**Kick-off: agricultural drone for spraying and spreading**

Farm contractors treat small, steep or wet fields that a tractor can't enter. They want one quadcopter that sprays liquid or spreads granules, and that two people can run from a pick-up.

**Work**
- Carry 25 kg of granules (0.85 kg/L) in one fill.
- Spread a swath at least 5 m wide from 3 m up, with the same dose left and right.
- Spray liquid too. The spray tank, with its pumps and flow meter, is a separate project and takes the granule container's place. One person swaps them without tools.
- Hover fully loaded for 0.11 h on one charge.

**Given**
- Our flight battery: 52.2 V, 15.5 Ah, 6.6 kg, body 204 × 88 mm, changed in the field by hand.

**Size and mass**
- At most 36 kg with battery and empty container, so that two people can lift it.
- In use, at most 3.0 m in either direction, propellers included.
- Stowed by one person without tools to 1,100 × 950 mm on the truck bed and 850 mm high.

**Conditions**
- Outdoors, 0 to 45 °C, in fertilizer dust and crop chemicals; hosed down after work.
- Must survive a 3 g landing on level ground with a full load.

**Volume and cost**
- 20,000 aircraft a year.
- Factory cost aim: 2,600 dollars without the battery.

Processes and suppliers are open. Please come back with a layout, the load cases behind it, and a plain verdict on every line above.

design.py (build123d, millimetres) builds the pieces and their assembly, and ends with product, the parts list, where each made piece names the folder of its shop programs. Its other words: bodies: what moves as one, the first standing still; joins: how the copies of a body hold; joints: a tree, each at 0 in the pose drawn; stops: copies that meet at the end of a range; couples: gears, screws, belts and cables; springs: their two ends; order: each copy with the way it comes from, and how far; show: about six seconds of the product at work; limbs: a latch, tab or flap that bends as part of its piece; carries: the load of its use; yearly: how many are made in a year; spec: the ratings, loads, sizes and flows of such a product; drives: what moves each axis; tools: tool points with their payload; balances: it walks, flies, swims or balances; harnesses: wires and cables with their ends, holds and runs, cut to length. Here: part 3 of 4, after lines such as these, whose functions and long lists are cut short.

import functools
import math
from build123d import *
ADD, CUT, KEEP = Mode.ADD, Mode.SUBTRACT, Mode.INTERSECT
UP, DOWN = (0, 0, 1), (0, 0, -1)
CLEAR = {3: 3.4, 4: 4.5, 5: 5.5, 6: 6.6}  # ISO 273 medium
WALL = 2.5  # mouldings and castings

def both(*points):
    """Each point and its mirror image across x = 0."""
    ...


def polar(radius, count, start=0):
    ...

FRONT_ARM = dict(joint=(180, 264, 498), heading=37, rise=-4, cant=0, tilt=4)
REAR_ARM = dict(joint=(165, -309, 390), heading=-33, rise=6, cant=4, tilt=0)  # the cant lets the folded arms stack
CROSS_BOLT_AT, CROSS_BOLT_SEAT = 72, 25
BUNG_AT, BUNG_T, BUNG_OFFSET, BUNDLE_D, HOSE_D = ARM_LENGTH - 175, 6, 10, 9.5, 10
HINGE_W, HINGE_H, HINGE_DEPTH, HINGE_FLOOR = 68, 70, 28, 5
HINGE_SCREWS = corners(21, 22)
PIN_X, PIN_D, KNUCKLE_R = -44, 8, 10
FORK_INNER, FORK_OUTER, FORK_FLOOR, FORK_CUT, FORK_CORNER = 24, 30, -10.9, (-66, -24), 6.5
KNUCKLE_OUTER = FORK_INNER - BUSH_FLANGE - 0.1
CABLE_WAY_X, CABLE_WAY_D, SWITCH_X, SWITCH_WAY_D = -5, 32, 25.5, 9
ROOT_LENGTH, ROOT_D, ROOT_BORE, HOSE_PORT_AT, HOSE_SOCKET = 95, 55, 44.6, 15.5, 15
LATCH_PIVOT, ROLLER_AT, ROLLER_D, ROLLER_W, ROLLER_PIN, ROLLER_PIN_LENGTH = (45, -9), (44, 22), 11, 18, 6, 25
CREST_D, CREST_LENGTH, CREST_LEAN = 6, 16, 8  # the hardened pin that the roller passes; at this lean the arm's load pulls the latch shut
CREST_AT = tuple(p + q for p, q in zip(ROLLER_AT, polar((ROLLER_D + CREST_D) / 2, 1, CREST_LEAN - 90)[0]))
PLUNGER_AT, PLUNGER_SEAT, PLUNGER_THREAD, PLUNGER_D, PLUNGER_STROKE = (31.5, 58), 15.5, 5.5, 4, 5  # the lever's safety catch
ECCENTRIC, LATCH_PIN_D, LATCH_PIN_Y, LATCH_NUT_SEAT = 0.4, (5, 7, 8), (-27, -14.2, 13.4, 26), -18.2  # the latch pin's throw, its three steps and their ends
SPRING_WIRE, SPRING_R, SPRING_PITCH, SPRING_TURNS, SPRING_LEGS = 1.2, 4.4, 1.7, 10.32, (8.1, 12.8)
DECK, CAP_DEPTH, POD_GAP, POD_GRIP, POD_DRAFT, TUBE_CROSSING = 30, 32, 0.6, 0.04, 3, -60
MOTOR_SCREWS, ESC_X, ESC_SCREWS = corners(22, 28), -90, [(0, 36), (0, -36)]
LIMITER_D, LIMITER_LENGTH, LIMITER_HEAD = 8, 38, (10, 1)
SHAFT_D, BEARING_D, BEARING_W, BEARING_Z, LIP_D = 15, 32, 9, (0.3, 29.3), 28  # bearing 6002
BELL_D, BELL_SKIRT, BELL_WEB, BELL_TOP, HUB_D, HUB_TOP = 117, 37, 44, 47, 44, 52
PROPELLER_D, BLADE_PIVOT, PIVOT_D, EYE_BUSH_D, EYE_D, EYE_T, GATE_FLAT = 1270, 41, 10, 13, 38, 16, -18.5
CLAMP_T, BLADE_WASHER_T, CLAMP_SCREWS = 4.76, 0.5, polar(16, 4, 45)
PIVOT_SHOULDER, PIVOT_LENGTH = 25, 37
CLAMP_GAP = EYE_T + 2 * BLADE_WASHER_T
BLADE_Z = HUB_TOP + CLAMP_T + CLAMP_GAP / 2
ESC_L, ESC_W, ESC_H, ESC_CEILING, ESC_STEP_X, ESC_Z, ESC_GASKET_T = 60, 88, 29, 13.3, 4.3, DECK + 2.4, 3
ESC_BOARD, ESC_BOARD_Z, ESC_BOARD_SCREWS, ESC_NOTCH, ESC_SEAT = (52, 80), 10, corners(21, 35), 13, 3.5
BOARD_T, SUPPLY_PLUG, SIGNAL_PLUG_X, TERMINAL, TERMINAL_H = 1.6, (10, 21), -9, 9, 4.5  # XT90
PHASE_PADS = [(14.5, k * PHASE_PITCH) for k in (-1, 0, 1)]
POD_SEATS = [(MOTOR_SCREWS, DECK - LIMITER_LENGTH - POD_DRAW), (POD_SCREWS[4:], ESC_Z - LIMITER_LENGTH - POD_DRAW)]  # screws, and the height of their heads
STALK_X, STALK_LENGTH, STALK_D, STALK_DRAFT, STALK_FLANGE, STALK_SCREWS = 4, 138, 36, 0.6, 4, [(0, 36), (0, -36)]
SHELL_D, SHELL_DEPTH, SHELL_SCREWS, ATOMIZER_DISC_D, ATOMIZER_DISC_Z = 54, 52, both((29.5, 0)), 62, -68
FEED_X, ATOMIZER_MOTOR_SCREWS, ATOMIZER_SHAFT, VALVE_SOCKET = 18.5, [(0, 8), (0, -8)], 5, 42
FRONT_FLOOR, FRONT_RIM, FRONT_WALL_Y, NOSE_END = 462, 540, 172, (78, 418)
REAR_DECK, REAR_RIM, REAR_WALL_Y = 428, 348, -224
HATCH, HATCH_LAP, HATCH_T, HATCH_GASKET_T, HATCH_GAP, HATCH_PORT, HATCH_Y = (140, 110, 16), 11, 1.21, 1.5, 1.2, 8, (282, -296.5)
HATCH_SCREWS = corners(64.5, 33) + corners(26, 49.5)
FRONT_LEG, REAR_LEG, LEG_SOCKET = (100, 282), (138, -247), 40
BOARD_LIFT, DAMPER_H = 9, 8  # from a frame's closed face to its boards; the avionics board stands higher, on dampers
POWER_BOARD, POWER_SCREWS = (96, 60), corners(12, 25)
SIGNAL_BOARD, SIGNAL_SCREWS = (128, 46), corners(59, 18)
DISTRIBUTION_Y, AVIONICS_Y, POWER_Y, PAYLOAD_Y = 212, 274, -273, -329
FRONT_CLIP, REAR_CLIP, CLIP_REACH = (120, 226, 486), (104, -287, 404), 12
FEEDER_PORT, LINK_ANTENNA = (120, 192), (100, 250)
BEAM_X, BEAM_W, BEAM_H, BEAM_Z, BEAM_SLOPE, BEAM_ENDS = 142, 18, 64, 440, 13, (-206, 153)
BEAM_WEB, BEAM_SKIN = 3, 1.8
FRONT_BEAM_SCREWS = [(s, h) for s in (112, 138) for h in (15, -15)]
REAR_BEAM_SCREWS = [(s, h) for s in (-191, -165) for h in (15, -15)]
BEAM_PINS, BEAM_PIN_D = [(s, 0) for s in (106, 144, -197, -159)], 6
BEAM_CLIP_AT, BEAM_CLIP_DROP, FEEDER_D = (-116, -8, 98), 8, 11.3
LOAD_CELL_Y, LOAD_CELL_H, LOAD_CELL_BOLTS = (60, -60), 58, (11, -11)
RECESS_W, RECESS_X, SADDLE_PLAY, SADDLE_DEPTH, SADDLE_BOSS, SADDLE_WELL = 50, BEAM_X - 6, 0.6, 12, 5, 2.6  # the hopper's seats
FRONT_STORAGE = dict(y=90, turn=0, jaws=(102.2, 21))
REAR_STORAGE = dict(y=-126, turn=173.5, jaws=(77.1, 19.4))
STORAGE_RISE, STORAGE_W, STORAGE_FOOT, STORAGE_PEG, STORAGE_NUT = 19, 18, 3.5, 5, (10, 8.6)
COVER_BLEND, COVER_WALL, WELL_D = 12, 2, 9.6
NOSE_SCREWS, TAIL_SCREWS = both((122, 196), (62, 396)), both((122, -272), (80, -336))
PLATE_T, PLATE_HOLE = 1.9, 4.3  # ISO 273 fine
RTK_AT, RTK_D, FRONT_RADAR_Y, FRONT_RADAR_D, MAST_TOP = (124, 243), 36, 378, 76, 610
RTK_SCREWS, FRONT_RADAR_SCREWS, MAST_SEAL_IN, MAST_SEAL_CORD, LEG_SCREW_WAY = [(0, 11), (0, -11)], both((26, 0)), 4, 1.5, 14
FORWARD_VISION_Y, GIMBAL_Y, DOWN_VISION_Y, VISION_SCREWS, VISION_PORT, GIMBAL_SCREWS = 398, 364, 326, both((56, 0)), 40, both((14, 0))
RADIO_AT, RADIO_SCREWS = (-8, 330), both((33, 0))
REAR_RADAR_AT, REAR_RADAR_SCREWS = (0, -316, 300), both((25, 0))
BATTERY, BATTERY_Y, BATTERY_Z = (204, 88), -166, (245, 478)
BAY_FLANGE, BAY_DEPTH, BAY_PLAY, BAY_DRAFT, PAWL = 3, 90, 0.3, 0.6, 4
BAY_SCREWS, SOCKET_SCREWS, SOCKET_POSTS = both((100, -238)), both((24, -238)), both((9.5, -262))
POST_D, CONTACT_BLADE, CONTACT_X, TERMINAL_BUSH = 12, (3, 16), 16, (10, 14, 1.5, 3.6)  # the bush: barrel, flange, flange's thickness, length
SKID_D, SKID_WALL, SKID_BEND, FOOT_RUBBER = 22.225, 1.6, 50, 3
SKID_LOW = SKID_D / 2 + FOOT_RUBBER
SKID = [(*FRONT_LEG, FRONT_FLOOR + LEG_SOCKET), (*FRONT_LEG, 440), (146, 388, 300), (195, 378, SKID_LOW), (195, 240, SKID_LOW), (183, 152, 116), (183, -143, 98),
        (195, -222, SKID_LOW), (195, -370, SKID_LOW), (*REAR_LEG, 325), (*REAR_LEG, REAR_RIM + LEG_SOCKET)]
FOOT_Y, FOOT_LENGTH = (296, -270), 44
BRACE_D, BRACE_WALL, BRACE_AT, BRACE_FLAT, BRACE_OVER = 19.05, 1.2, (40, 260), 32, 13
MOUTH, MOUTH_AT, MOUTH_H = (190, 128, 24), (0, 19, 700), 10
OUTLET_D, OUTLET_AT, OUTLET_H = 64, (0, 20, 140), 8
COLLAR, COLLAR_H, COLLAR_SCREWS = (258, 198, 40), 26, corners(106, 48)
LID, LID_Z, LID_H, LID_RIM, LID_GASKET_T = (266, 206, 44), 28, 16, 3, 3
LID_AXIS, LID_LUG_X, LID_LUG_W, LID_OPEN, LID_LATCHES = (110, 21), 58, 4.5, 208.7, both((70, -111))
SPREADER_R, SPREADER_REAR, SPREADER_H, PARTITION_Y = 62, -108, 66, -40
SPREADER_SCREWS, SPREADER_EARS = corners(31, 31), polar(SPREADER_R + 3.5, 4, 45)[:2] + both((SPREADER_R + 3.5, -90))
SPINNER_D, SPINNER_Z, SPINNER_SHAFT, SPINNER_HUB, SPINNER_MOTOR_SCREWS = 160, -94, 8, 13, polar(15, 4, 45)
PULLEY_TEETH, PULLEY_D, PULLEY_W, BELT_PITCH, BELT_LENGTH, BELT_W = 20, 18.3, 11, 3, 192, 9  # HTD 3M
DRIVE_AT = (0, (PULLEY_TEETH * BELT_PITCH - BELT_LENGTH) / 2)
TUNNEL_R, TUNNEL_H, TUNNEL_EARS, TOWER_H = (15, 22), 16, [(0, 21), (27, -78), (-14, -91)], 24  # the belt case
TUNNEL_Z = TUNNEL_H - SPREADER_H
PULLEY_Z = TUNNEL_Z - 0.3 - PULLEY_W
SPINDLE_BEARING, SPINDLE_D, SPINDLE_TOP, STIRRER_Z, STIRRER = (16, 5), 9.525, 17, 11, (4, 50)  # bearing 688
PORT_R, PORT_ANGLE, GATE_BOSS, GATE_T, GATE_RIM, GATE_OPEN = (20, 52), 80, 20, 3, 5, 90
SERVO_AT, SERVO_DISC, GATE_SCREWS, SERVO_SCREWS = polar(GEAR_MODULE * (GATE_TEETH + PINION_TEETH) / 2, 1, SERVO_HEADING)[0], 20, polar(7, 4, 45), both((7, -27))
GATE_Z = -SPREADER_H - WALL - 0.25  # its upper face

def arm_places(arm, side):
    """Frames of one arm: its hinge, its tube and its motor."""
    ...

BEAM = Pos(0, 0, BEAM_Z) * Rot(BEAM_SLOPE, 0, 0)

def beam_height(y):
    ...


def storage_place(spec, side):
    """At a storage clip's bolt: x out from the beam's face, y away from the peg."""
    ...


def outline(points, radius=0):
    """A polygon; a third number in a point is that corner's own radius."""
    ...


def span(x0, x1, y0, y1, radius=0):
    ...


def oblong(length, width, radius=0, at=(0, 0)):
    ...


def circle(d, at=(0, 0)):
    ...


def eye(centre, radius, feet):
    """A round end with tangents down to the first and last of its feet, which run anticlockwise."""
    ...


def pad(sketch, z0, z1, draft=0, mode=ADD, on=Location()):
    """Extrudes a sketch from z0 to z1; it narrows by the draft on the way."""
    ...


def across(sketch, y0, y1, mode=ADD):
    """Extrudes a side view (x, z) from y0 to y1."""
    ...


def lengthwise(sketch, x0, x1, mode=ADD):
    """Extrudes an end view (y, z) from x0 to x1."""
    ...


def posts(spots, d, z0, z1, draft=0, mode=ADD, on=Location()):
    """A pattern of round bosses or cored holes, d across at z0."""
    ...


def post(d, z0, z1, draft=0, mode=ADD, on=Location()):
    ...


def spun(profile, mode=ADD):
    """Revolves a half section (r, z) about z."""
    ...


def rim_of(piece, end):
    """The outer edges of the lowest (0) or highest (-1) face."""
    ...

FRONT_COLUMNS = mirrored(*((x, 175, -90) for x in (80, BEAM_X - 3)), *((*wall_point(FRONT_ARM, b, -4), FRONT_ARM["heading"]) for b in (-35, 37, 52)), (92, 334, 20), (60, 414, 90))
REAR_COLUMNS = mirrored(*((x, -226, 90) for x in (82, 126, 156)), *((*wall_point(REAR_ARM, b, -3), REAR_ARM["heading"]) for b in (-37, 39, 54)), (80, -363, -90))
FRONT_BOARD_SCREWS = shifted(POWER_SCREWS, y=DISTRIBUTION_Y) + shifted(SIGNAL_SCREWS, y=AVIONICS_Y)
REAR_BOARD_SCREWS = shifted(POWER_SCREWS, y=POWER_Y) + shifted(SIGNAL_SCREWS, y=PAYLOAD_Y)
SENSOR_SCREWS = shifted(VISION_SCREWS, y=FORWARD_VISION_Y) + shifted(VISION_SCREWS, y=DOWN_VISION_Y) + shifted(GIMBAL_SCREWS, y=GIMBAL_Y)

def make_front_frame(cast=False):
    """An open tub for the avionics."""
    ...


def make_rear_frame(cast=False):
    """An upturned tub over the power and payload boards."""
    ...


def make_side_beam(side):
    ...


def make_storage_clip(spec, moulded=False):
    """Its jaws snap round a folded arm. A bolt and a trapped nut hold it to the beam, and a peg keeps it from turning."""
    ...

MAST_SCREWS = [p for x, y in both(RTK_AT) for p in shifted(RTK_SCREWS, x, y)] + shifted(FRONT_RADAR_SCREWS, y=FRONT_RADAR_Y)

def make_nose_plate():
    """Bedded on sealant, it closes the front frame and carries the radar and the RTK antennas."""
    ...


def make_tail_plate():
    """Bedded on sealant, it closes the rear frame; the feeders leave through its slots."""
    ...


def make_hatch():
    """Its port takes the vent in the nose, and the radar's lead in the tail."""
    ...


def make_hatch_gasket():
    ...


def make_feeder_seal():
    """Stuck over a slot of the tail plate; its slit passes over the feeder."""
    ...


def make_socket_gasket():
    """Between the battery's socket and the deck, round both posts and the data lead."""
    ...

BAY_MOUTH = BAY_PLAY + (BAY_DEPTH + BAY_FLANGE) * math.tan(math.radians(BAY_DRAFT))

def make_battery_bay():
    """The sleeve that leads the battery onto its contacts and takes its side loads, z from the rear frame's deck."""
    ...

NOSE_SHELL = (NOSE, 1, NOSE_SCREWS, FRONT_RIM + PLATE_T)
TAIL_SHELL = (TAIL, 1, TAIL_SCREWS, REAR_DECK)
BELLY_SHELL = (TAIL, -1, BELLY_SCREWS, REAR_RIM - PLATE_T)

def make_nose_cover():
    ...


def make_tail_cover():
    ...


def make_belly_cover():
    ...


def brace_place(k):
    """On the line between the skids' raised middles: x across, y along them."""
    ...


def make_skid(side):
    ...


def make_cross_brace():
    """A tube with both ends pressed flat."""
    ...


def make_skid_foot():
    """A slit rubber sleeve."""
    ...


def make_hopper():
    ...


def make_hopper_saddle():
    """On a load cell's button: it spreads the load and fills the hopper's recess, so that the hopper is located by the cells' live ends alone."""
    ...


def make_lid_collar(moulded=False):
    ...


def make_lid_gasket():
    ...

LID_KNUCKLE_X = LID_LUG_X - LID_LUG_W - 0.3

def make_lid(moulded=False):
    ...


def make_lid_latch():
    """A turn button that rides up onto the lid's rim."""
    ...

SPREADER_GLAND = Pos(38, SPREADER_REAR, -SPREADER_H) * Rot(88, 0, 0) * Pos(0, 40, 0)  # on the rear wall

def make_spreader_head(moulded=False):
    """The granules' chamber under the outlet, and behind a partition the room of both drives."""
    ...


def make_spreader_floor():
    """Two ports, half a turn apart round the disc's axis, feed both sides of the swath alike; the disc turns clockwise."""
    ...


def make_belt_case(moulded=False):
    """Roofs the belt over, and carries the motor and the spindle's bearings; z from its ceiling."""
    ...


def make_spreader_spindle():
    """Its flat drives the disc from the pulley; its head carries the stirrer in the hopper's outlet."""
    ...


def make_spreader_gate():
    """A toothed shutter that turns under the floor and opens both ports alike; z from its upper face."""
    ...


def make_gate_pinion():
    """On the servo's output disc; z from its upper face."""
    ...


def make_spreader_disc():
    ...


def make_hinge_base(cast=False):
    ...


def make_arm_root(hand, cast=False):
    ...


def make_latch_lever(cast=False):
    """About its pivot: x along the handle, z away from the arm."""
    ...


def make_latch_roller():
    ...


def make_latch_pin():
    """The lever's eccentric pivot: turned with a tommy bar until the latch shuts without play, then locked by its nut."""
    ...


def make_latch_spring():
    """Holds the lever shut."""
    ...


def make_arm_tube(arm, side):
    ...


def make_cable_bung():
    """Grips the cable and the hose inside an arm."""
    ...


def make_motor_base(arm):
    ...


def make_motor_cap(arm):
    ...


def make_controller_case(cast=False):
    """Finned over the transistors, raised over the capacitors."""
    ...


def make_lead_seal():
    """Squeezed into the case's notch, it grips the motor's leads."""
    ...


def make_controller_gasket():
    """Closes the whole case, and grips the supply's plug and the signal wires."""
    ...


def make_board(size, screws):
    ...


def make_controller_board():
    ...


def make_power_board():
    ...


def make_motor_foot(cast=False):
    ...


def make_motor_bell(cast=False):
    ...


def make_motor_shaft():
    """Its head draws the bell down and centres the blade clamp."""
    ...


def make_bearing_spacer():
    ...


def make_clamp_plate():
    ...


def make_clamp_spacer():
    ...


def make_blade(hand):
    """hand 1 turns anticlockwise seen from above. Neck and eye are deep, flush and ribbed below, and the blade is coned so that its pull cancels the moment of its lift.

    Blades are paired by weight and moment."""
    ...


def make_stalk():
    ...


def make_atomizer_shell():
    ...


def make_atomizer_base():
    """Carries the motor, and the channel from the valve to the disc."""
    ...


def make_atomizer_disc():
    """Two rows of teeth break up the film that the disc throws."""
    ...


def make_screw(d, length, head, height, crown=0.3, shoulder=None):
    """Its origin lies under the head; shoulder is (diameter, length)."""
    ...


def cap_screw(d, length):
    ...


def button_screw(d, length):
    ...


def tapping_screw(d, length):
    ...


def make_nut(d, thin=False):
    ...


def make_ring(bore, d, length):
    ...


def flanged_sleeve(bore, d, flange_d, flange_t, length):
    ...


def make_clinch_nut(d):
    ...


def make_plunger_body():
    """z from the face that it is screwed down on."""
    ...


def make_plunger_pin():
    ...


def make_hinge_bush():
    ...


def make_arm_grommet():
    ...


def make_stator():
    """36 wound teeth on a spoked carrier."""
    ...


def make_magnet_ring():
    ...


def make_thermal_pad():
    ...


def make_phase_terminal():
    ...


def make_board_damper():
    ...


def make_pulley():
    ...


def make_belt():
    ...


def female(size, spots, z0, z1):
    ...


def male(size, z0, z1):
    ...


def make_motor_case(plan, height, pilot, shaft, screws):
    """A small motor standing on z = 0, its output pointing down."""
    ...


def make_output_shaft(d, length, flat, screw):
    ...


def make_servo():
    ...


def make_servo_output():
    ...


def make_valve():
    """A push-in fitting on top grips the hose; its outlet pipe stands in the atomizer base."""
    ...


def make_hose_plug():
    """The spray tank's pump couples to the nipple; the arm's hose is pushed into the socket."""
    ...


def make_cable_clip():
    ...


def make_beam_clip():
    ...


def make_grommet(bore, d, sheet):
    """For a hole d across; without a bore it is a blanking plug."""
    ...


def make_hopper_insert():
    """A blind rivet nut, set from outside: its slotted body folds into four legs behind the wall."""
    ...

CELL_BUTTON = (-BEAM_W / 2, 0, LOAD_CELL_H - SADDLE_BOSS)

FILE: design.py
def make_load_cell():
    with BuildPart() as cell:
        across(outline([(0, -10), (7, -10, 2), (7, CELL_BUTTON[2] - 3, 4), (-18, CELL_BUTTON[2] - 3, 2), (-18, 40, 2), (0, 40)]), -19, 19)
        posts([CELL_BUTTON], 15, CELL_BUTTON[2] - 3, CELL_BUTTON[2])
        posts([CELL_BUTTON], 4, CELL_BUTTON[2], CELL_BUTTON[2] - 9, mode=CUT)
        lengthwise(oblong(24, 14, 5, (0, 24)), 4, 7, CUT)
        for y in LOAD_CELL_BOLTS:
            lengthwise(circle(5, (y, 0)), 0, 7, CUT)
    return cell.part


def make_battery():
    """Its head sits on the bay, ribs centre it in the bay's mouth, and a sprung pawl at each side catches under the bay."""
    (width, depth), (bottom, top), seat = BATTERY, BATTERY_Z, REAR_DECK + BAY_FLANGE
    with BuildPart() as battery:
        pad(oblong(width, depth, 9), bottom, seat)
        pad(oblong(width + 16, depth, 12), seat, top)
        fillet(rim_of(battery, -1), 7)
        fillet(rim_of(battery, 0), 6)
        across(outline([(-85, top), (-72, top + 14, 6), (72, top + 14, 6), (85, top)]), -11, 11)
        pad(oblong(120, 60, 10), top - 16, top + 5, mode=CUT)
        posts([(92, -22)], 13, top, top + 1.5)  # power button
        rib = BAY_MOUTH - BAY_PLAY
        for size, at in [((width + 2 * rib, 8), (0, y)) for y in (25, -25)] + [((8, depth + 2 * rib), (x, 0)) for x in (80, -80)]:
            pad(oblong(*size, 0, at), seat, seat - 20, 3)
        pad(span(-32, 32, -depth, 20 - depth / 2), bottom, seat + 13, mode=CUT)
        for at in both((CONTACT_X, 10 - depth / 2)):
            pad(oblong(CONTACT_BLADE[0] + 0.1, CONTACT_BLADE[1] + 3, 0, at), seat + 13, seat + 33, mode=CUT)
            pad(oblong(CONTACT_BLADE[0] + 3, CONTACT_BLADE[1] + 5, 0, at), seat + 13, seat + 16, 26, CUT)
        for x in range(42, 92, 12):  # cooling grooves
            for s in (1, -1):
                pad(oblong(6, 6, 0, (s * x, -depth / 2)), bottom + 14, seat - 60, mode=CUT)
        for s in (1, -1):
            under = REAR_DECK - BAY_DEPTH - 0.1
            across(outline([(s * (width / 2 - 1), under), (s * (width / 2 + PAWL), under), (s * (width / 2 - 1), under - 14)]), -15, 15)
    return battery.part


POST_END = TERMINAL_BUSH[2] - BAY_FLANGE - BOARD_LIFT


def make_battery_socket():
    """Its pointed blades float in the housing, so that they carry no side load."""
    with BuildPart() as socket:
        pad(span(-30, 30, SOCKET_POSTS[0][1] - 15, BATTERY_Y - 25, 4), 0, 12)
        for at in both((CONTACT_X, BATTERY_Y + 10 - BATTERY[1] / 2)):
            pad(oblong(*CONTACT_BLADE, 0, at), 12, 29)
            pad(oblong(*CONTACT_BLADE, 0, at), 29, 32, 20)
        posts(SOCKET_POSTS, POST_D, 0, POST_END)
        posts(SOCKET_POSTS, 6, 2, POST_END, mode=CUT)
        posts(SOCKET_SCREWS, CLEAR[4], 0, 12, mode=CUT)
    return socket.part

def make_vision_bar(forward):
    """A binocular pair under the nose; the forward one has two lamps."""
    face = Plane((0, 12, -13), x_dir=(1, 0, 0), z_dir=(0, 1, 0)) if forward else Plane((0, 0, -26), x_dir=(1, 0, 0), z_dir=DOWN)
    with BuildPart() as bar:
        pad(oblong(136, 24, 4), 0, -26)
        fillet(rim_of(bar, 0), 2.5)
        posts(both((54, 0)), 17, 0, 3, on=face.location)
        posts(both((54, 0)), 13, 3, 1, 30, CUT, face.location)
        if forward:
            posts(both((24, 0)), 18, 0, 1.5, 30, on=face.location)
        posts([(VISION_PORT, 0)], 13.6, 0, 7)
        posts(VISION_SCREWS, 3, 0, -7, mode=CUT)
    return bar.part


CAMERA_DROP = 52


def make_gimbal_mount():
    with BuildPart() as mount:
        pad(span(-20, 29, -12, 12, 4), 0, -9)
        lengthwise(eye((0, -CAMERA_DROP), 14, [(8, -9), (-8, -9)]), 17, 29)
        lengthwise(circle(8.1, (0, -CAMERA_DROP)), 17, 26, CUT)
        post(13.6, 0, 7)
        posts(GIMBAL_SCREWS, 3, 0, -7, mode=CUT)
    return mount.part


def make_gimbal_camera():
    with BuildPart() as camera:
        lengthwise(circle(32), -16.9, 16.9)
        fillet(camera.edges().filter_by(GeomType.CIRCLE), 4)
        lengthwise(circle(8), 16, 25.9)
        across(circle(18), 0, 22)
        across(circle(13), 20, 22, CUT)
    return camera.part


def make_radio():
    with BuildPart() as radio:
        pad(oblong(74, 12, 4), 0, 4)
        pad(oblong(56, 30, 3), 0, 12)
        posts(RADIO_SCREWS, CLEAR[3], 0, 4, mode=CUT)
    return radio.part


def make_radome(d, screws):
    with BuildPart() as radome:
        post(d, 0, MAST_TOP - FRONT_RIM - PLATE_T)
        fillet(rim_of(radome, -1), d / 7)
        posts(screws, 3, 0, 7, mode=CUT)
        groove = d / 2 - MAST_SEAL_IN - 0.3
        spun([(groove, 0), (groove + 2.1, 0), (groove + 2.1, 0.76 * MAST_SEAL_CORD), (groove, 0.76 * MAST_SEAL_CORD)], CUT)
    return radome.part


def make_mast_seal(d):
    with BuildPart() as seal:
        Torus(d / 2 - MAST_SEAL_IN + MAST_SEAL_CORD / 2, MAST_SEAL_CORD / 2)
    return seal.part


def make_rear_radar():
    with BuildPart() as radar:
        lengthwise(outline([(12, 0), (12, -12), (-22, -42), (-58, -36), (-62, 0)], 5), -45, 45)
        fillet(radar.faces().filter_by(Axis.X).edges(), 4)
        posts(REAR_RADAR_SCREWS, 3, 0, -7, mode=CUT)
    return radar.part


def make_link_antenna():
    with BuildPart() as antenna:
        spun([(0, 8), (3, 8), (3, 0), (7.5, 0), (7.5, -24), (5.5, -30), (4.5, -125, 3), (0, -125)])
    return antenna.part


def make_spreader_socket():
    with BuildPart() as socket:
        pad(outline(polar(9.8, 6)), 0, 4)
        post(12, -8, 14)
    return socket.part


def make_socket_nut():
    with BuildPart() as nut:
        pad(outline(polar(8.6, 6)), 0, 3)
        post(12, 0, 3, mode=CUT)
    return nut.part


# ---------------------------------------------------------------- assembly

def seat(place, at, out):
    """The place of a screw, nut or pin whose own z points out of the face that it bears on."""
    return place * Plane(at, z_dir=out).location


def seats(place, spots, z, out=UP):
    return [seat(place, (*p[:2], z), out) for p in spots]


WORLD = Location()
ARM_NAMES = ["front right", "front left", "rear right", "rear left"]
HANDS = [1, -1, -1, 1]  # 1: the rotor turns anticlockwise and the arm folds clockwise, seen from above
ROTOR_ANGLES = [92, 47, 136, 139]  # from each arm's line
HINGES, TUBES, PODS = zip(*(arm_places(arm, side) for arm in (FRONT_ARM, REAR_ARM) for side in (1, -1)))
MOTORS = [pod * Pos(0, 0, DECK) for pod in PODS]
ROTORS = [motor * Rot(0, 0, angle) for motor, angle in zip(MOTORS, ROTOR_ANGLES)]
PIVOTS = [rotor * Rot(0, 0, turn) * Pos(BLADE_PIVOT, 0, BLADE_Z) for rotor in ROTORS for turn in (0, 180)]
CONTROLLERS = [pod * Pos(ESC_X, 0, ESC_Z) for pod in PODS]
STALKS = [pod * Pos(STALK_X, 0, -CAP_DEPTH - STALK_LENGTH) for pod in PODS[2:]]
ATOMIZERS = [stalk * Pos(0, 0, -SHELL_DEPTH) for stalk in STALKS]
LEVERS = [hinge * Plane((LATCH_PIVOT[0], 0, LATCH_PIVOT[1]), x_dir=UP, z_dir=(1, 0, 0)).location for hinge in HINGES]
LATCH_PINS = [hinge * Pos(LATCH_PIVOT[0] + ECCENTRIC, 0, LATCH_PIVOT[1]) * Rot(-90, 0, 0) for hinge in HINGES]
SPRINGS = [hinge * Pos(LATCH_PIVOT[0], SPRING_PITCH * SPRING_TURNS / 2, LATCH_PIVOT[1]) * Plane.XZ.location * Rot(0, 0, 32) for hinge in HINGES]
HOSE_PLUGS = [hinge * Plane((0, -hand * 23, HOSE_PORT_AT), x_dir=UP, z_dir=(0, hand, 0)).location for hinge, hand in zip(HINGES[2:], HANDS[2:])]
LOAD_CELLS = [Pos(side * (BEAM_X + BEAM_W), y, beam_height(y)) * Rot(0, 0, 90 - 90 * side) for y in LOAD_CELL_Y for side in (1, -1)]
CLIPS = [Pos(p) for p in both(FRONT_CLIP)] + [Pos(p) * Rot(180, 0, 0) for p in both(REAR_CLIP)]
STORAGE_CLIPS = [storage_place(spec, side) for spec in (FRONT_STORAGE, REAR_STORAGE) for side in (1, -1)]
BEAM_CLIPS = [BEAM * Pos(side * (BEAM_X + BEAM_W / 2), y, -BEAM_H / 2) for side in (1, -1) for y in BEAM_CLIP_AT]
LEG_TOPS = [Pos(side * x, y, z) for side in (1, -1) for x, y, z in (SKID[0], SKID[-1])]
BRACE_ENDS = [brace_place(k) * Pos(side * SKID[5][0], 0, 0) for k in range(2) for side in (1, -1)]
NOSE_FLOOR, NOSE_PLATE, TAIL_DECK = Pos(0, 0, FRONT_FLOOR), Pos(0, 0, FRONT_RIM), Pos(0, 0, REAR_DECK)
TAIL_PLATE = Pos(0, 0, REAR_RIM - PLATE_T)
HATCHES = [NOSE_PLATE * Pos(0, HATCH_Y[0], PLATE_T), TAIL_PLATE * Pos(0, HATCH_Y[1], 0) * Rot(0, 180, 0)]
RTK_MASTS, RADAR_MAST = [NOSE_PLATE * Pos(*p, PLATE_T) for p in both(RTK_AT)], NOSE_PLATE * Pos(0, FRONT_RADAR_Y, PLATE_T)
PLUNGERS = [seat(hinge, (PLUNGER_AT[0], PLUNGER_SEAT, PLUNGER_AT[1]), (0, 1, 0)) for hinge in HINGES]
SADDLES = [cell * Pos(CELL_BUTTON[0], 0, LOAD_CELL_H) for cell in LOAD_CELLS]
COVER_SEATS = [s for _, up, spots, z in (NOSE_SHELL, TAIL_SHELL, BELLY_SHELL) for s in seats(WORLD, spots, z + up * COVER_WALL, (0, 0, up))]
TERMINALS = seats(TAIL_DECK, SOCKET_POSTS, BAY_FLANGE + POST_END, DOWN)
BOARD_SEATS = (seats(NOSE_FLOOR, FRONT_BOARD_SCREWS[:4], BOARD_LIFT + BOARD_T) + seats(NOSE_FLOOR, FRONT_BOARD_SCREWS[4:], BOARD_LIFT + DAMPER_H + BOARD_T)
               + seats(TAIL_DECK, REAR_BOARD_SCREWS, -BOARD_LIFT - BOARD_T, DOWN))
RADIO = Pos(*RADIO_AT, FRONT_FLOOR + BOARD_LIFT)
TOP, OUTLET = Pos(MOUTH_AT), Pos(OUTLET_AT)
TUNNEL, SPINNER, SERVO = OUTLET * Pos(0, 0, TUNNEL_Z), OUTLET * Pos(*DRIVE_AT, TUNNEL_Z + WALL), OUTLET * Pos(*SERVO_AT, -SPREADER_H)
DRIVE_SHAFT, LUG_T = TUNNEL_Z + WALL - PULLEY_Z - 0.3, 1
CLAMP_HALF, SLEEVE_Z = CLAMP_GAP / 2 + CLAMP_T, -math.sqrt((SKID_D / 2 - SKID_WALL) ** 2 - 4 ** 2)


def copies(piece, places):
    return [place * piece for place in places]


def of_hand(places, hand):
    return [place for k, place in enumerate(places) if HANDS[k * 4 // len(places)] == hand]


def at_hinges(x, y, z):
    """One seat on each hinge, on its upper (y > 0) or lower side."""
    return [seat(hinge, (x, hand * y, z), (0, hand * y, 0)) for hinge, hand in zip(HINGES, HANDS)]


def lifted(places, *heights):
    return [place * Pos(0, 0, z) for place in places for z in heights]


def fastened(places, spots, z, out=UP):
    return [s for place in places for s in seats(place, spots, z, out)]


CENTRE = [(0, 0)]

if __name__ == "__main__":
    assembly = Compound(children=[
        WORLD * make_front_frame(),  # Front frame-1
        WORLD * make_rear_frame(),  # Rear frame-1
        BEAM * make_side_beam(1),  # Right beam-1
        BEAM * make_side_beam(-1),  # Left beam-1
        *copies(cap_screw(6, 12), [seat(BEAM, (s * (BEAM_X + BEAM_WEB), *p), (s, 0, 0)) for s in (1, -1) for p in FRONT_BEAM_SCREWS + REAR_BEAM_SCREWS]),  # Beam screw, thread lock
        *copies(make_ring(3.6, BEAM_PIN_D + 0.08, 26), [seat(BEAM, (s * (BEAM_X + BEAM_W), *p), (-s, 0, 0)) for s in (1, -1) for p in BEAM_PINS]),  # Beam pin
        *copies(make_storage_clip(FRONT_STORAGE), STORAGE_CLIPS[:2]),  # Front storage clip
        *copies(make_storage_clip(REAR_STORAGE), STORAGE_CLIPS[2:]),  # Rear storage clip
        *copies(cap_screw(5, 30), [seat(clip, (-BEAM_W, 0, 0), (-1, 0, 0)) for clip in STORAGE_CLIPS]),  # Storage bolt
        *copies(make_nut(5), [clip * Pos(STORAGE_FOOT, 0, 0) * Rot(0, 90, 0) for clip in STORAGE_CLIPS]),  # Storage nut
        NOSE_PLATE * make_nose_plate(),  # Nose plate-1
        TAIL_PLATE * make_tail_plate(),  # Tail plate-1
        *copies(make_feeder_seal(), [TAIL_PLATE * Pos(0, 0, -HATCH_GASKET_T), TAIL_PLATE * Rot(0, 180, 0)]),  # Feeder seal
        *copies(button_screw(4, 10), seats(NOSE_PLATE, FRONT_COLUMNS, PLATE_T) + seats(WORLD, REAR_COLUMNS, REAR_RIM - PLATE_T, DOWN)),  # Plate screw, thread lock
        *copies(make_clinch_nut(4), seats(NOSE_PLATE, NOSE_SCREWS, 0, DOWN)),  # Clinch nut
        *copies(make_grommet(0, LEG_SCREW_WAY, PLATE_T), seats(NOSE_PLATE, both(FRONT_LEG), PLATE_T, DOWN)),  # Blanking plug
        *copies(make_clinch_nut(3), fastened(HATCHES, HATCH_SCREWS, -PLATE_T, DOWN)),  # Hatch nut
        *copies(make_hatch_gasket(), HATCHES),  # Hatch gasket
        *copies(make_hatch(), lifted(HATCHES, HATCH_GAP)),  # Hatch
        *copies(button_screw(3, 8), fastened(HATCHES, HATCH_SCREWS, HATCH_GAP + HATCH_T)),  # Hatch screw, thread lock
        seat(HATCHES[0], (0, 0, HATCH_GAP + HATCH_T), DOWN) * make_grommet(0, HATCH_PORT, HATCH_T),  # Membrane vent-1
        seat(HATCHES[1], (0, 0, HATCH_GAP + HATCH_T), DOWN) * make_grommet(3.5, HATCH_PORT, HATCH_T),  # Hatch grommet-1
        WORLD * make_nose_cover(),  # Nose cover-1
        WORLD * make_tail_cover(),  # Tail cover-1
        WORLD * make_belly_cover(),  # Belly cover-1
        *copies(make_ring(4.3, 9, 0.5), COVER_SEATS),  # Cover washer
        *copies(button_screw(4, 10), lifted(COVER_SEATS, 0.5)),  # Cover screw
        WORLD * make_skid(1),  # Right skid-1
        WORLD * make_skid(-1),  # Left skid-1
        *copies(make_ring(6, SKID_D - 2 * SKID_WALL + 0.04, 18), lifted(LEG_TOPS, -18)),  # Leg insert
        *copies(cap_screw(6, 20), lifted(LEG_TOPS, 4)),  # Leg screw, thread lock
        *copies(make_skid_foot(), [Pos(s * SKID[3][0], y + FOOT_LENGTH / 2, SKID_LOW) * Rot(90, 0, 0) for s in (1, -1) for y in FOOT_Y]),  # Skid foot
        *copies(make_cross_brace(), lifted(map(brace_place, range(2)), -SKID_D / 2 - BRACE_WALL)),  # Cross brace
        *copies(make_ring(5.3, 8, 20), lifted(BRACE_ENDS, SLEEVE_Z)),  # Brace sleeve
        *copies(cap_screw(5, 35), lifted(BRACE_ENDS, SLEEVE_Z + 20)),  # Brace bolt
        *copies(make_nut(5), fastened(BRACE_ENDS, CENTRE, -SKID_D / 2 - 2 * BRACE_WALL, DOWN)),  # Brace nut

        *copies(make_hinge_base(), HINGES),  # Hinge base
        *copies(cap_screw(6, 16), fastened(HINGES, HINGE_SCREWS, HINGE_FLOOR - HINGE_DEPTH)),  # Hinge screw, thread lock
        *copies(make_ring(0, 5, HINGE_DEPTH - 0.5), fastened(HINGES, [(SWITCH_X, 0)], -HINGE_DEPTH)),  # Arm switch
        *copies(make_arm_grommet(), fastened(HINGES, [(CABLE_WAY_X, 0)], HINGE_FLOOR - HINGE_DEPTH)),  # Arm grommet
        *copies(make_ring(6, SWITCH_WAY_D + 0.5, 11), fastened(HINGES, [(SWITCH_X, 0)], -HINGE_DEPTH, DOWN)),  # Switch grommet
        *copies(make_arm_root(1), of_hand(HINGES, 1)),  # Arm root A
        *copies(make_arm_root(-1), of_hand(HINGES, -1)),  # Arm root B
        *copies(make_ring(0, 5, 2), fastened(HINGES, [(SWITCH_X, 0)], 0)),  # Arm magnet
        *copies(make_hinge_bush(), [seat(hinge, (PIN_X, s * KNUCKLE_OUTER, 0), (0, s, 0)) for hinge in HINGES for s in (1, -1)]),  # Hinge bush
        *copies(make_screw(6, 71, 13, 5.5, shoulder=(PIN_D - 0.03, 60)), at_hinges(PIN_X, FORK_OUTER, 0)),  # Hinge pin
        *copies(make_ring(6.4, 12, 1.6), at_hinges(PIN_X, -FORK_OUTER, 0)),  # Hinge washer
        *copies(make_nut(6), at_hinges(PIN_X, -FORK_OUTER - 1.6, 0)),  # Hinge nut
        *copies(make_latch_lever(), LEVERS),  # Latch lever
        *copies(make_plunger_body(), PLUNGERS),  # Safety plunger
        *copies(make_plunger_pin(), PLUNGERS),  # Safety plunger pin
        *copies(make_ring(0, CREST_D + 0.01, CREST_LENGTH), [seat(hinge, (CREST_AT[0], -CREST_LENGTH / 2, CREST_AT[1]), (0, 1, 0)) for hinge in HINGES]),  # Catch pin
        *copies(make_latch_roller(), [seat(hinge, (ROLLER_AT[0], -ROLLER_W / 2, ROLLER_AT[1]), (0, 1, 0)) for hinge in HINGES]),  # Latch roller
        *copies(make_screw(5, 34.5, 10, 4.5, shoulder=(ROLLER_PIN - 0.04, ROLLER_PIN_LENGTH)), at_hinges(ROLLER_AT[0], ROLLER_PIN_LENGTH / 2, ROLLER_AT[1])),  # Roller pin
        *copies(make_nut(5), at_hinges(ROLLER_AT[0], -ROLLER_PIN_LENGTH / 2, ROLLER_AT[1])),  # Roller nut
        *copies(make_latch_pin(), LATCH_PINS),  # Latch pin
        *copies(make_ring(5.3, 10, 1), fastened(LATCH_PINS, CENTRE, LATCH_NUT_SEAT, DOWN)),  # Latch washer
        *copies(make_nut(5), fastened(LATCH_PINS, CENTRE, LATCH_NUT_SEAT - 1, DOWN)),  # Latch nut
        *copies(make_latch_spring(), SPRINGS),  # Latch spring
        *copies(make_arm_tube(FRONT_ARM, 1), TUBES[:2]),  # Front arm tube
        TUBES[2] * make_arm_tube(REAR_ARM, 1),  # Rear right arm tube-1
        TUBES[3] * make_arm_tube(REAR_ARM, -1),  # Rear left arm tube-1
        *copies(cap_screw(5, 60), at_hinges(0, CROSS_BOLT_SEAT, CROSS_BOLT_AT)),  # Cross bolt
        *copies(make_nut(5), at_hinges(0, -CROSS_BOLT_SEAT, CROSS_BOLT_AT)),  # Cross bolt nut
        *copies(make_cable_bung(), [tube * Pos(0, 0, BUNG_AT) * Rot(0, 0, 180 * k) for k, tube in enumerate(TUBES)]),  # Cable bung

        *copies(make_motor_base(FRONT_ARM), PODS[:2]),  # Front motor base
        *copies(make_motor_base(REAR_ARM), PODS[2:]),  # Rear motor base
        *copies(make_motor_cap(FRONT_ARM), PODS[:2]),  # Front motor cap
        *copies(make_motor_cap(REAR_ARM), PODS[2:]),  # Rear motor cap
        *copies(flanged_sleeve(5.3, LIMITER_D, *LIMITER_HEAD, LIMITER_LENGTH), [s for pod in PODS for spots, z in POD_SEATS for s in seats(pod, spots, z)]),  # Compression limiter
        *copies(cap_screw(5, 45), fastened(PODS, *POD_SEATS[0], DOWN)),  # Motor screw, thread lock
        *copies(cap_screw(5, 50), fastened(PODS, *POD_SEATS[1], DOWN)),  # Case screw, thread lock
        *copies(make_controller_case(), CONTROLLERS),  # Controller case
        *copies(make_controller_gasket(), lifted(CONTROLLERS, DECK - ESC_Z)),  # Controller gasket
        *copies(make_lead_seal(), [case * Plane.YZ.offset(ESC_L / 2 - 3).location for case in CONTROLLERS]),  # Lead seal
        *copies(make_thermal_pad(), CONTROLLERS),  # Thermal pad
        *copies(make_controller_board(), lifted(CONTROLLERS, ESC_BOARD_Z)),  # Controller board
        *copies(button_screw(3, 5), fastened(CONTROLLERS, ESC_BOARD_SCREWS, ESC_BOARD_Z, DOWN)),  # Controller screw, thread lock
        *copies(make_phase_terminal(), fastened(CONTROLLERS, PHASE_PADS, ESC_BOARD_Z, DOWN)),  # Phase terminal
        *copies(make_ring(4.3, 9, 1.1), fastened(CONTROLLERS, PHASE_PADS, ESC_BOARD_Z - TERMINAL_H - LUG_T, DOWN)),  # Phase washer
        *copies(button_screw(4, 6), fastened(CONTROLLERS, PHASE_PADS, ESC_BOARD_Z - TERMINAL_H - LUG_T - 1.1, DOWN)),  # Phase screw, thread lock
        *copies(make_motor_foot(), MOTORS),  # Motor foot
        *copies(make_stator(), MOTORS),  # Motor stator
        *copies(make_ring(21, BEARING_D, BEARING_W), lifted(MOTORS, *BEARING_Z)),  # Bearing outer ring
        *copies(make_ring(SHAFT_D, 20.4, BEARING_W), lifted(MOTORS, *BEARING_Z)),  # Bearing inner ring
        *copies(make_bearing_spacer(), lifted(MOTORS, BEARING_Z[0] + BEARING_W)),  # Bearing spacer
        *copies(make_motor_shaft(), ROTORS),  # Motor shaft
        *copies(make_motor_bell(), ROTORS),  # Motor bell
        *copies(make_magnet_ring(), ROTORS),  # Motor rotor
        *copies(make_ring(6.4, 18, 1.6), lifted(ROTORS, BEARING_Z[0] - 1.6)),  # Shaft washer
        *copies(button_screw(6, 12), fastened(ROTORS, CENTRE, BEARING_Z[0] - 1.6, DOWN)),  # Shaft screw, thread lock
        *copies(make_clamp_plate(), lifted(ROTORS, HUB_TOP, HUB_TOP + CLAMP_T + CLAMP_GAP)),  # Clamp plate
        *copies(make_clamp_spacer(), lifted(ROTORS, HUB_TOP + CLAMP_T)),  # Clamp spacer
        *copies(cap_screw(5, 35), fastened(ROTORS, CLAMP_SCREWS, BLADE_Z + CLAMP_HALF)),  # Clamp screw, thread lock
        *copies(make_blade(1), of_hand(PIVOTS, 1)),  # Propeller blade CCW
        *copies(make_blade(-1), of_hand(PIVOTS, -1)),  # Propeller blade CW
        *copies(make_ring(PIVOT_D + 0.04, EYE_BUSH_D, EYE_T - 0.5), lifted(PIVOTS, 0.25 - EYE_T / 2)),  # Blade bush
        *copies(make_ring(PIVOT_D + 0.3, 30, BLADE_WASHER_T), lifted(PIVOTS, -CLAMP_GAP / 2, EYE_T / 2)),  # Friction washer
        *copies(make_screw(8, PIVOT_LENGTH, 16, 4, shoulder=(PIVOT_D - 0.03, PIVOT_SHOULDER)), fastened(PIVOTS, CENTRE, -CLAMP_HALF, DOWN)),  # Pivot bolt
        *copies(make_nut(8), lifted(PIVOTS, CLAMP_HALF)),  # Pivot nut

        *copies(make_stalk(), STALKS),  # Stalk
        *copies(tapping_screw(4.2, 13), fastened(STALKS, STALK_SCREWS, STALK_LENGTH - STALK_FLANGE, DOWN)),  # Stalk screw
        *copies(make_atomizer_shell(), STALKS),  # Atomizer shell
        *copies(make_atomizer_base(), ATOMIZERS),  # Atomizer base
        *copies(tapping_screw(2.9, 9.5), fastened(ATOMIZERS, SHELL_SCREWS, -WALL, DOWN)),  # Shell screw
        *copies(make_motor_case(circle(24), 22, 8, ATOMIZER_SHAFT, ATOMIZER_MOTOR_SCREWS), ATOMIZERS),  # Atomizer motor
        *copies(make_output_shaft(ATOMIZER_SHAFT, -SHELL_DEPTH - ATOMIZER_DISC_Z - 2, 8.5, 3), ATOMIZERS),  # Atomizer motor shaft
        *copies(button_screw(3, 8), fastened(ATOMIZERS, ATOMIZER_MOTOR_SCREWS, -WALL, DOWN)),  # Atomizer screw, thread lock
        *copies(make_valve(), ATOMIZERS),  # Shut-off valve
        *copies(make_atomizer_disc(), lifted(STALKS, ATOMIZER_DISC_Z)),  # Atomizer disc
        *copies(button_screw(3, 8), fastened(STALKS, CENTRE, ATOMIZER_DISC_Z, DOWN)),  # Disc screw, thread lock
        *copies(make_hose_plug(), HOSE_PLUGS),  # Hose plug

        TAIL_DECK * make_battery_bay(),  # Battery bay-1
        *copies(button_screw(4, 10), seats(TAIL_DECK, BAY_SCREWS, BAY_FLANGE)),  # Bay screw, thread lock
        TAIL_DECK * Pos(0, 0, BAY_FLANGE) * make_battery_socket(),  # Battery socket-1
        TAIL_DECK * make_socket_gasket(),  # Socket gasket-1
        *copies(cap_screw(4, 20), seats(TAIL_DECK, SOCKET_SCREWS, BAY_FLANGE + 12)),  # Socket screw, thread lock
        Pos(0, BATTERY_Y, 0) * make_battery(),  # Battery-1
        Pos(0, POWER_Y, REAR_DECK - BOARD_LIFT) * Rot(180, 0, 0) * make_power_board(),  # Power board-1
        Pos(0, PAYLOAD_Y, REAR_DECK - BOARD_LIFT) * Rot(180, 0, 0) * make_board(SIGNAL_BOARD, SIGNAL_SCREWS),  # Payload board-1
        Pos(0, DISTRIBUTION_Y, FRONT_FLOOR + BOARD_LIFT) * make_board(POWER_BOARD, POWER_SCREWS),  # Distribution board-1
        *copies(make_board_damper(), seats(NOSE_FLOOR, FRONT_BOARD_SCREWS[4:], BOARD_LIFT)),  # Board damper
        Pos(0, AVIONICS_Y, FRONT_FLOOR + BOARD_LIFT + DAMPER_H) * make_board(SIGNAL_BOARD, SIGNAL_SCREWS),  # Avionics board-1
        *copies(button_screw(3, 5), BOARD_SEATS),  # Board screw, thread lock
        *copies(flanged_sleeve(6.3, *TERMINAL_BUSH), TERMINALS),  # Terminal bush
        *copies(make_ring(6.4, 14, 1.5), lifted(TERMINALS, TERMINAL_BUSH[3])),  # Terminal washer
        *copies(button_screw(6, 16), lifted(TERMINALS, TERMINAL_BUSH[3] + 1.5)),  # Terminal screw
        *copies(make_cable_clip(), CLIPS),  # Cable clip
        *copies(button_screw(4, 10), fastened(CLIPS, [(0, CLIP_REACH)], -4)),  # Clip screw, thread lock
        *copies(make_beam_clip(), BEAM_CLIPS),  # Beam clip
        *copies(make_grommet(FEEDER_D + 0.7, 22, WALL), seats(NOSE_FLOOR, both(FEEDER_PORT), 0)),  # Grommet
        *copies(make_load_cell(), LOAD_CELLS),  # Load cell
        *copies(button_screw(5, 25), [seat(cell, (-BEAM_W, y, 0), (-1, 0, 0)) for cell in LOAD_CELLS for y in LOAD_CELL_BOLTS]),  # Scale screw, thread lock
        *copies(make_hopper_saddle(), SADDLES),  # Hopper saddle
        *copies(button_screw(4, 10), lifted(SADDLES, -SADDLE_WELL)),  # Saddle screw, thread lock
        Pos(0, FORWARD_VISION_Y, FRONT_FLOOR) * make_vision_bar(True),  # Forward stereo camera-1
        Pos(0, DOWN_VISION_Y, FRONT_FLOOR) * make_vision_bar(False),  # Downward stereo camera-1
        Pos(0, GIMBAL_Y, FRONT_FLOOR) * make_gimbal_mount(),  # Gimbal motor-1
        Pos(0, GIMBAL_Y, FRONT_FLOOR - CAMERA_DROP) * make_gimbal_camera(),  # Gimbal camera-1
        *copies(button_screw(3, 8), seats(NOSE_FLOOR, SENSOR_SCREWS, WALL) + seats(RADIO, RADIO_SCREWS, 4)),  # Floor screw, thread lock
        RADIO * make_radio(),  # Radio unit-1
        *copies(make_link_antenna(), seats(NOSE_FLOOR, both(LINK_ANTENNA), 0)),  # Link antenna
        *copies(make_nut(6, thin=True), seats(NOSE_FLOOR, both(LINK_ANTENNA), WALL)),  # Stud nut, thread lock
        *copies(make_radome(RTK_D, RTK_SCREWS), RTK_MASTS),  # RTK antenna
        *copies(make_mast_seal(RTK_D), lifted(RTK_MASTS, 0.38 * MAST_SEAL_CORD)),  # Antenna O-ring
        RADAR_MAST * make_radome(FRONT_RADAR_D, FRONT_RADAR_SCREWS),  # Front radar-1
        RADAR_MAST * Pos(0, 0, 0.38 * MAST_SEAL_CORD) * make_mast_seal(FRONT_RADAR_D),  # Radar O-ring-1

        *copies(button_screw(3, 8), seats(NOSE_PLATE, MAST_SCREWS, 0, DOWN)),  # Mast screw, thread lock
        Pos(REAR_RADAR_AT) * make_rear_radar(),  # Rear radar-1
        *copies(make_ring(3.2, 7, 0.5), seats(Pos(REAR_RADAR_AT), REAR_RADAR_SCREWS, COVER_WALL)),  # Belly washer
        *copies(button_screw(3, 8), seats(Pos(REAR_RADAR_AT), REAR_RADAR_SCREWS, COVER_WALL + 0.5)),  # Belly screw

        WORLD * make_hopper(),  # Hopper-1
        *copies(make_hopper_insert(), seats(TOP, COLLAR_SCREWS, 0) + seats(OUTLET, SPREADER_SCREWS, 0, DOWN)),  # Hopper insert
        *copies(button_screw(4, 10), seats(TOP, COLLAR_SCREWS, WALL) + seats(OUTLET, SPREADER_SCREWS, -WALL, DOWN)),  # Hopper screw, thread lock
        TOP * make_lid_collar(),  # Lid collar-1
        TOP * Pos(0, 0, COLLAR_H) * make_lid_gasket(),  # Lid gasket-1
        TOP * make_lid(),  # Lid-1
        *copies(button_screw(4, 16), [seat(TOP, (s * (LID_LUG_X + LID_LUG_W / 2), *LID_AXIS), (s, 0, 0)) for s in (1, -1)]),  # Lid hinge screw
        *copies(make_nut(4), [seat(TOP, (s * (LID_KNUCKLE_X - LID_LUG_W / 2), *LID_AXIS), (-s, 0, 0)) for s in (1, -1)]),  # Lid hinge nut
        *copies(make_lid_latch(), [TOP * Pos(*p, LID_Z + LID_RIM) for p in LID_LATCHES]),  # Turn button
        *copies(make_ring(4.3, 9, 0.5), seats(TOP, LID_LATCHES, LID_Z + LID_RIM + 3.5)),  # Wave washer
        *copies(button_screw(4, 20), seats(TOP, LID_LATCHES, LID_Z + LID_RIM + 4)),  # Turn button screw
        *copies(make_nut(4), seats(TOP, LID_LATCHES, COLLAR_H - 3.5, DOWN)),  # Turn button nut
        OUTLET * make_spreader_head(),  # Spreader head-1
        OUTLET * SPREADER_GLAND * make_spreader_socket(),  # Spreader socket-1
        seat(OUTLET * SPREADER_GLAND, (0, 0, -WALL), DOWN) * make_socket_nut(),  # Socket nut-1
        OUTLET * Pos(0, 0, -SPREADER_H) * make_spreader_floor(),  # Spreader floor-1
        *copies(tapping_screw(4.2, 13), seats(OUTLET, SPREADER_EARS, -SPREADER_H - WALL, DOWN)),  # Spreader screw
        SPINNER * make_motor_case(circle(38), 44, 12, SPINNER_SHAFT, SPINNER_MOTOR_SCREWS),  # Spreader motor-1
        SPINNER * make_output_shaft(SPINNER_SHAFT, DRIVE_SHAFT, PULLEY_W - 0.3, 4),  # Spreader motor shaft-1
        TUNNEL * make_belt_case(),  # Belt case-1
        *copies(tapping_screw(2.9, 9.5), seats(TUNNEL, TUNNEL_EARS, WALL)),  # Belt case screw
        *copies(make_ring(11.2, *SPINDLE_BEARING), lifted([TUNNEL], 0, TOWER_H - SPINDLE_BEARING[1])),  # Spindle bearing outer ring
        *copies(make_ring(SPINNER_SHAFT, 10.6, SPINDLE_BEARING[1]), lifted([TUNNEL], 0, TOWER_H - SPINDLE_BEARING[1])),  # Spindle bearing inner ring
        OUTLET * make_spreader_spindle(),  # Spreader spindle-1
        TUNNEL * Pos(0, 0, TOWER_H + 0.1) * make_ring(SPINDLE_D - 0.5, 21, 3),  # Dust slinger-1
        seat(OUTLET, (-STIRRER[1] / 2, 0, STIRRER_Z), (1, 0, 0)) * make_ring(2.4, STIRRER[0] + 0.08, STIRRER[1]),  # Stirrer pin-1
        *copies(make_pulley(), seats(OUTLET, [(0, 0), DRIVE_AT], PULLEY_Z)),  # Pulley
        OUTLET * Pos(0, 0, PULLEY_Z + PULLEY_W / 2) * make_belt(),  # Belt-1
        seat(OUTLET, (*DRIVE_AT, PULLEY_Z), DOWN) * make_ring(4.3, 12, 1),  # Pulley washer-1
        seat(OUTLET, (*DRIVE_AT, PULLEY_Z - 1), DOWN) * button_screw(4, 8),  # Pulley screw, thread lock-1
        OUTLET * Pos(0, 0, SPINNER_Z) * make_spreader_disc(),  # Spreader disc-1
        seat(OUTLET, (0, 0, SPINNER_Z), DOWN) * button_screw(4, 10),  # Spreader disc screw, thread lock-1
        SERVO * make_servo(),  # Gate servo-1
        SERVO * make_servo_output(),  # Gate servo shaft-1
        SERVO * Pos(0, 0, -3) * make_gate_pinion(),  # Gate pinion-1
        *copies(button_screw(3, 6), seats(SERVO, GATE_SCREWS, -3 - GATE_T, DOWN)),  # Gate screw, thread lock
        OUTLET * Pos(0, 0, GATE_Z) * make_spreader_gate(),  # Spreader gate-1
        seat(OUTLET, (0, 0, GATE_Z - GATE_T), DOWN) * make_ring(GATE_BOSS, 32, 0.5),  # Gate retaining ring-1
        *copies(button_screw(3, 8), seats(SPINNER, SPINNER_MOTOR_SCREWS, -WALL, DOWN) + seats(SERVO, SERVO_SCREWS, -WALL, DOWN)),  # Drive screw, thread lock
    ])


# ---------------------------------------------------------------- pieces

def made(material, finish, *names):
    return {name: {"folder": name.lower().replace(" ", "_"), "material": material, "finish": finish} for name in names}


def standard(size, *names):
    return {name: {"bought": size, "material": "stainless steel 304", "finish": "stainless steel"} for name in names}


def unit(name, grams, finish="black plastic", **more):
    return {"bought": name, "grams": grams, "finish": finish, **more}


LOCKED = ", thread lock"
MOTOR_KIT = "frameless brushless outrunner motor 10028, 59 rpm/V, 52 V, 4600 W peak, sensorless"
ATOMIZER_MOTOR = "sealed brushless motor 2422 with driver and Hall encoder, 52 V 60 W, 12000 rpm"
SPREADER_MOTOR = "brushless planetary gear motor 38 mm, 5:1, with driver and Hall encoder, 52 V 100 W"
GATE_SERVO = "sealed servo 45 x 25 x 35 with output disc and magnetic encoder, 12 V, 2.5 N m, 300 degrees"
GIMBAL = "one-axis gimbal camera with brushless motor and encoder, 12 V 2 W"
MOTOR_BEARING = {"bought": "BEARING 6002", "suffix": "2RS C3"}  # sealed, with the greater clearance that two pressed rings take; drawn as plain rings
PLUNGER = "stainless index plunger M8 with return spring and knob, pin 4, stroke 5"

PIECES = {
    **made("aluminium A380", "black paint", "Front frame", "Rear frame", "Hinge base", "Arm root A", "Arm root B", "Latch lever", "Controller case", "Motor foot", "Motor bell"),
    **made("aluminium 6061-T6", "black anodised", "Right beam", "Left beam", "Right skid", "Left skid", "Cross brace", "Clamp plate", "Clamp spacer"),
    **made("aluminium 7075-T6", "black anodised", "Front arm tube", "Rear right arm tube", "Rear left arm tube"),
    **made("aluminium 6061-T6", "aluminium", "Bearing spacer"),
    **made("aluminium 5052-H32", "black anodised", "Nose plate", "Tail plate", "Hatch"),
    **made("stainless steel 17-4PH", "stainless steel", "Motor shaft"),  # age-hardened
    **made("stainless steel 303", "stainless steel", "Latch pin", "Spreader spindle"),
    **made("stainless steel 420", "stainless steel", "Latch roller"),
    **made("acetal (POM)", "black plastic", "Spreader gate"),
    **made("stainless spring steel 301", "stainless steel", "Latch spring"),
    **made("PA6-GF30", "black plastic", "Front motor base", "Rear motor base", "Front motor cap", "Rear motor cap", "Stalk", "Atomizer shell", "Atomizer base",
           "Battery bay", "Lid collar", "Turn button", "Spreader head", "Spreader floor", "Spreader disc", "Atomizer disc", "Belt case", "Gate pinion", "Hopper saddle"),
    **made("PA6-GF30", "#d9dadb plastic", "Propeller blade CCW", "Propeller blade CW"),
    **made("ASA", "#9fa7b3 plastic", "Nose cover", "Tail cover", "Belly cover"),
    **made("ASA", "#f4f2f1 plastic", "Lid"),
    **made("HDPE", "#efefec plastic", "Hopper"),  # this and the nylon are UV-stabilised grades
    **made("rubber EPDM", "black rubber", "Skid foot", "Cable bung", "Controller gasket", "Lead seal", "Hatch gasket", "Socket gasket", "Feeder seal"),
    **made("foam", "black rubber", "Lid gasket"),
    **made("FR4", "green plastic", "Controller board", "Power board", "Distribution board", "Avionics board", "Payload board"),
    **made("PA6-GF30", "black plastic", "Front storage clip", "Rear storage clip"),

    **standard("ISO4762 M6x12", "Beam screw" + LOCKED),
    **standard("ISO4762 M6x16", "Hinge screw" + LOCKED),
    **standard("ISO4762 M6x20", "Leg screw" + LOCKED),
    **standard("ISO4762 M5x30", "Storage bolt"),
    **standard("ISO4762 M5x35", "Clamp screw" + LOCKED, "Brace bolt"),
    **standard("ISO7380 M5x25", "Scale screw" + LOCKED),
    **standard("ISO4762 M5x45", "Motor screw" + LOCKED),
    **standard("ISO4762 M5x50", "Case screw" + LOCKED),
    **standard("ISO4762 M5x60", "Cross bolt"),
    **standard("ISO4762 M4x20", "Socket screw" + LOCKED),
    **standard("ISO7380 M6x12", "Shaft screw" + LOCKED),
    **standard("ISO7380 M6x16", "Terminal screw"),
    **standard("ISO7380 M4x6", "Phase screw" + LOCKED),
    **standard("ISO7380 M4x8", "Pulley screw" + LOCKED),
    **standard("ISO7380 M4x10", "Cover screw", *(f"{use} screw{LOCKED}" for use in ("Plate", "Bay", "Clip", "Hopper", "Spreader disc", "Saddle"))),
    **standard("ISO7380 M4x16", "Lid hinge screw"),
    **standard("ISO7380 M4x20", "Turn button screw"),
    **standard("ISO7380 M3x5", "Controller screw" + LOCKED, "Board screw" + LOCKED),
    **standard("ISO7380 M3x6", "Gate screw" + LOCKED),
    **standard("ISO7380 M3x8", "Belly screw", *(f"{use} screw{LOCKED}" for use in ("Atomizer", "Disc", "Floor", "Mast", "Drive", "Hatch"))),
    **standard("TAPPING 4.2x13", "Stalk screw", "Spreader screw"),
    **standard("TAPPING 2.9x9.5", "Shell screw", "Belt case screw"),
    **standard("ISO10511 M4", "Lid hinge nut", "Turn button nut"),
    **standard("ISO7040 M5", "Brace nut", "Cross bolt nut", "Latch nut", "Roller nut", "Storage nut"),
    **standard("ISO7040 M6", "Hinge nut"),
    **standard("ISO7040 M8", "Pivot nut"),
    **standard("ISO4035 M6", "Stud nut" + LOCKED),
    **standard("CLINCH M4", "Clinch nut"),
    **standard("CLINCH M3", "Hatch nut"),
    **standard("ISO7089 M6", "Hinge washer"),
    **standard("light wave spring washer 4.3 x 9, 1.2 free, 25 N at 0.5", "Wave washer"),
    **standard("ISO7089 M5", "Latch washer"),
    **standard("DIN137 M3", "Belly washer"),
    **standard("DIN137 M4", "Cover washer"),
    **standard("conical spring washer 6.4 x 14 x 1.5, DIN 6796", "Terminal washer"),
    **standard("conical spring washer 4.3 x 9 x 1, DIN 6796", "Phase washer"),
    **standard("large washer 4.3 x 12 x 1, DIN 9021", "Pulley washer"),
    **standard("push-on retaining clip for a 20 mm shaft", "Gate retaining ring"),
    **standard("slotted spring pin 4 x 50, ISO 8752", "Stirrer pin"),
    **standard("slotted spring pin 6 x 26, ISO 8752", "Beam pin"),
    **standard("spacer 5.3 x 8 x 20", "Brace sleeve"),
    **standard("large washer 6.4 x 18 x 1.6, DIN 9021", "Shaft washer"),
    "Bearing outer ring": MOTOR_BEARING,
    "Bearing inner ring": MOTOR_BEARING,
    "Spindle bearing outer ring": {"bought": "BEARING 688"},  # stainless 688-2RS
    "Spindle bearing inner ring": {"bought": "BEARING 688"},
    "Antenna O-ring": {"bought": "ORING 28x1.5", "material": "rubber EPDM"},
    "Radar O-ring": {"bought": "ORING 68x1.5", "material": "rubber EPDM"},
    "Catch pin": unit("hardened and ground dowel pin 6 m6 x 16, ISO 8734", 3.5, "stainless steel", material="stainless steel 420"),
    "Safety plunger": unit(PLUNGER, 5, "stainless steel", threads=male(8, 0, -PLUNGER_THREAD)),
    "Safety plunger pin": unit(PLUNGER, 3),
    "Compression limiter": unit("headed compression limiter M5, 8 x 38", 3, "aluminium", material="aluminium 7075-T6"),
    "Phase terminal": unit("surface-mount screw terminal M4, tinned brass, 85 A", 2.6, "zinc steel", material="brass C360", threads=female(4, CENTRE, TERMINAL_H, 0)),
    "Terminal bush": unit("solder-in flanged terminal bush M6, tinned copper, 200 A", 2.5, "zinc steel", material="copper"),
    "Board damper": unit("silicone vibration mount 8 x 8, M3 male and female", 1, "grey rubber", threads=male(3, 0, -4.5) + female(3, CENTRE, DAMPER_H, DAMPER_H - 4)),
    "Pulley": unit("flanged timing pulley HTD 3M, 20 teeth, D bore 8", 7, "aluminium", material="aluminium 6061-T6"),
    "Belt": unit("timing belt HTD 192-3M-9", 4, "black rubber", material="rubber CR"),
    "Dust slinger": unit("rubber washer 9 x 21 x 3", 1, "black rubber", material="rubber EPDM"),
    "Membrane vent": unit("push-in membrane vent for an 8 mm hole", 0.6, "black rubber", material="rubber EPDM"),
    "Arm magnet": {"bought": "MAGNET 5x2"},
    "Hinge pin": unit("shoulder screw 8 x 60 with M6 thread", 31, "stainless steel", material="stainless steel 304", threads=male(6, -60, -71)),
    "Pivot bolt": unit("low-head shoulder screw 10 x 25 with M8 thread", 26, "stainless steel", material="stainless steel 304", threads=male(8, -PIVOT_SHOULDER, -PIVOT_LENGTH)),
    "Hinge bush": unit("flanged plain bearing 8 x 10 x 7.5, PTFE on bronze", 2.5, "bronze", material="phosphor bronze"),
    "Roller pin": unit("shoulder screw 6 x 25 with M5 thread", 9, "stainless steel", material="stainless steel 304", threads=male(5, -25, -34.5)),
    "Friction washer": unit("polymer thrust washer 10 x 30 x 0.5", 0.4, "white plastic", material="acetal (POM)"),
    "Blade bush": unit("knurled bronze bush 10 x 13 x 15.5", 7.3, "bronze", material="phosphor bronze"),
    "Leg insert": unit("knurled tube insert M6 for 19 mm bore", 12, "aluminium", material="aluminium 6061-T6", threads=female(6, CENTRE, 18, 0)),
    "Hopper insert": unit("slotted-body blind rivet nut M4 for plastics", 3, "stainless steel", material="stainless steel 304", threads=female(4, CENTRE, 0, -10), set=True),
    "Cable clip": unit("nylon P-clip 9.5", 1, material="PA6"),
    "Beam clip": unit("push-in nylon cable clip 11 for a 5 mm hole", 1, material="PA6"),
    "Grommet": unit("grommet 12 x 22", 2.5, "black rubber", material="rubber EPDM"),
    "Hatch grommet": unit("grommet 3.5 x 8", 0.5, "black rubber", material="rubber EPDM"),
    "Blanking plug": unit("blind grommet for a 14 mm hole", 1.5, "black rubber", material="rubber EPDM"),
    "Arm grommet": unit("membrane sleeve grommet 9.5 x 32", 5, "black rubber", material="rubber EPDM"),
    "Switch grommet": unit("sleeve grommet 6 x 9", 0.5, "black rubber", material="rubber EPDM"),
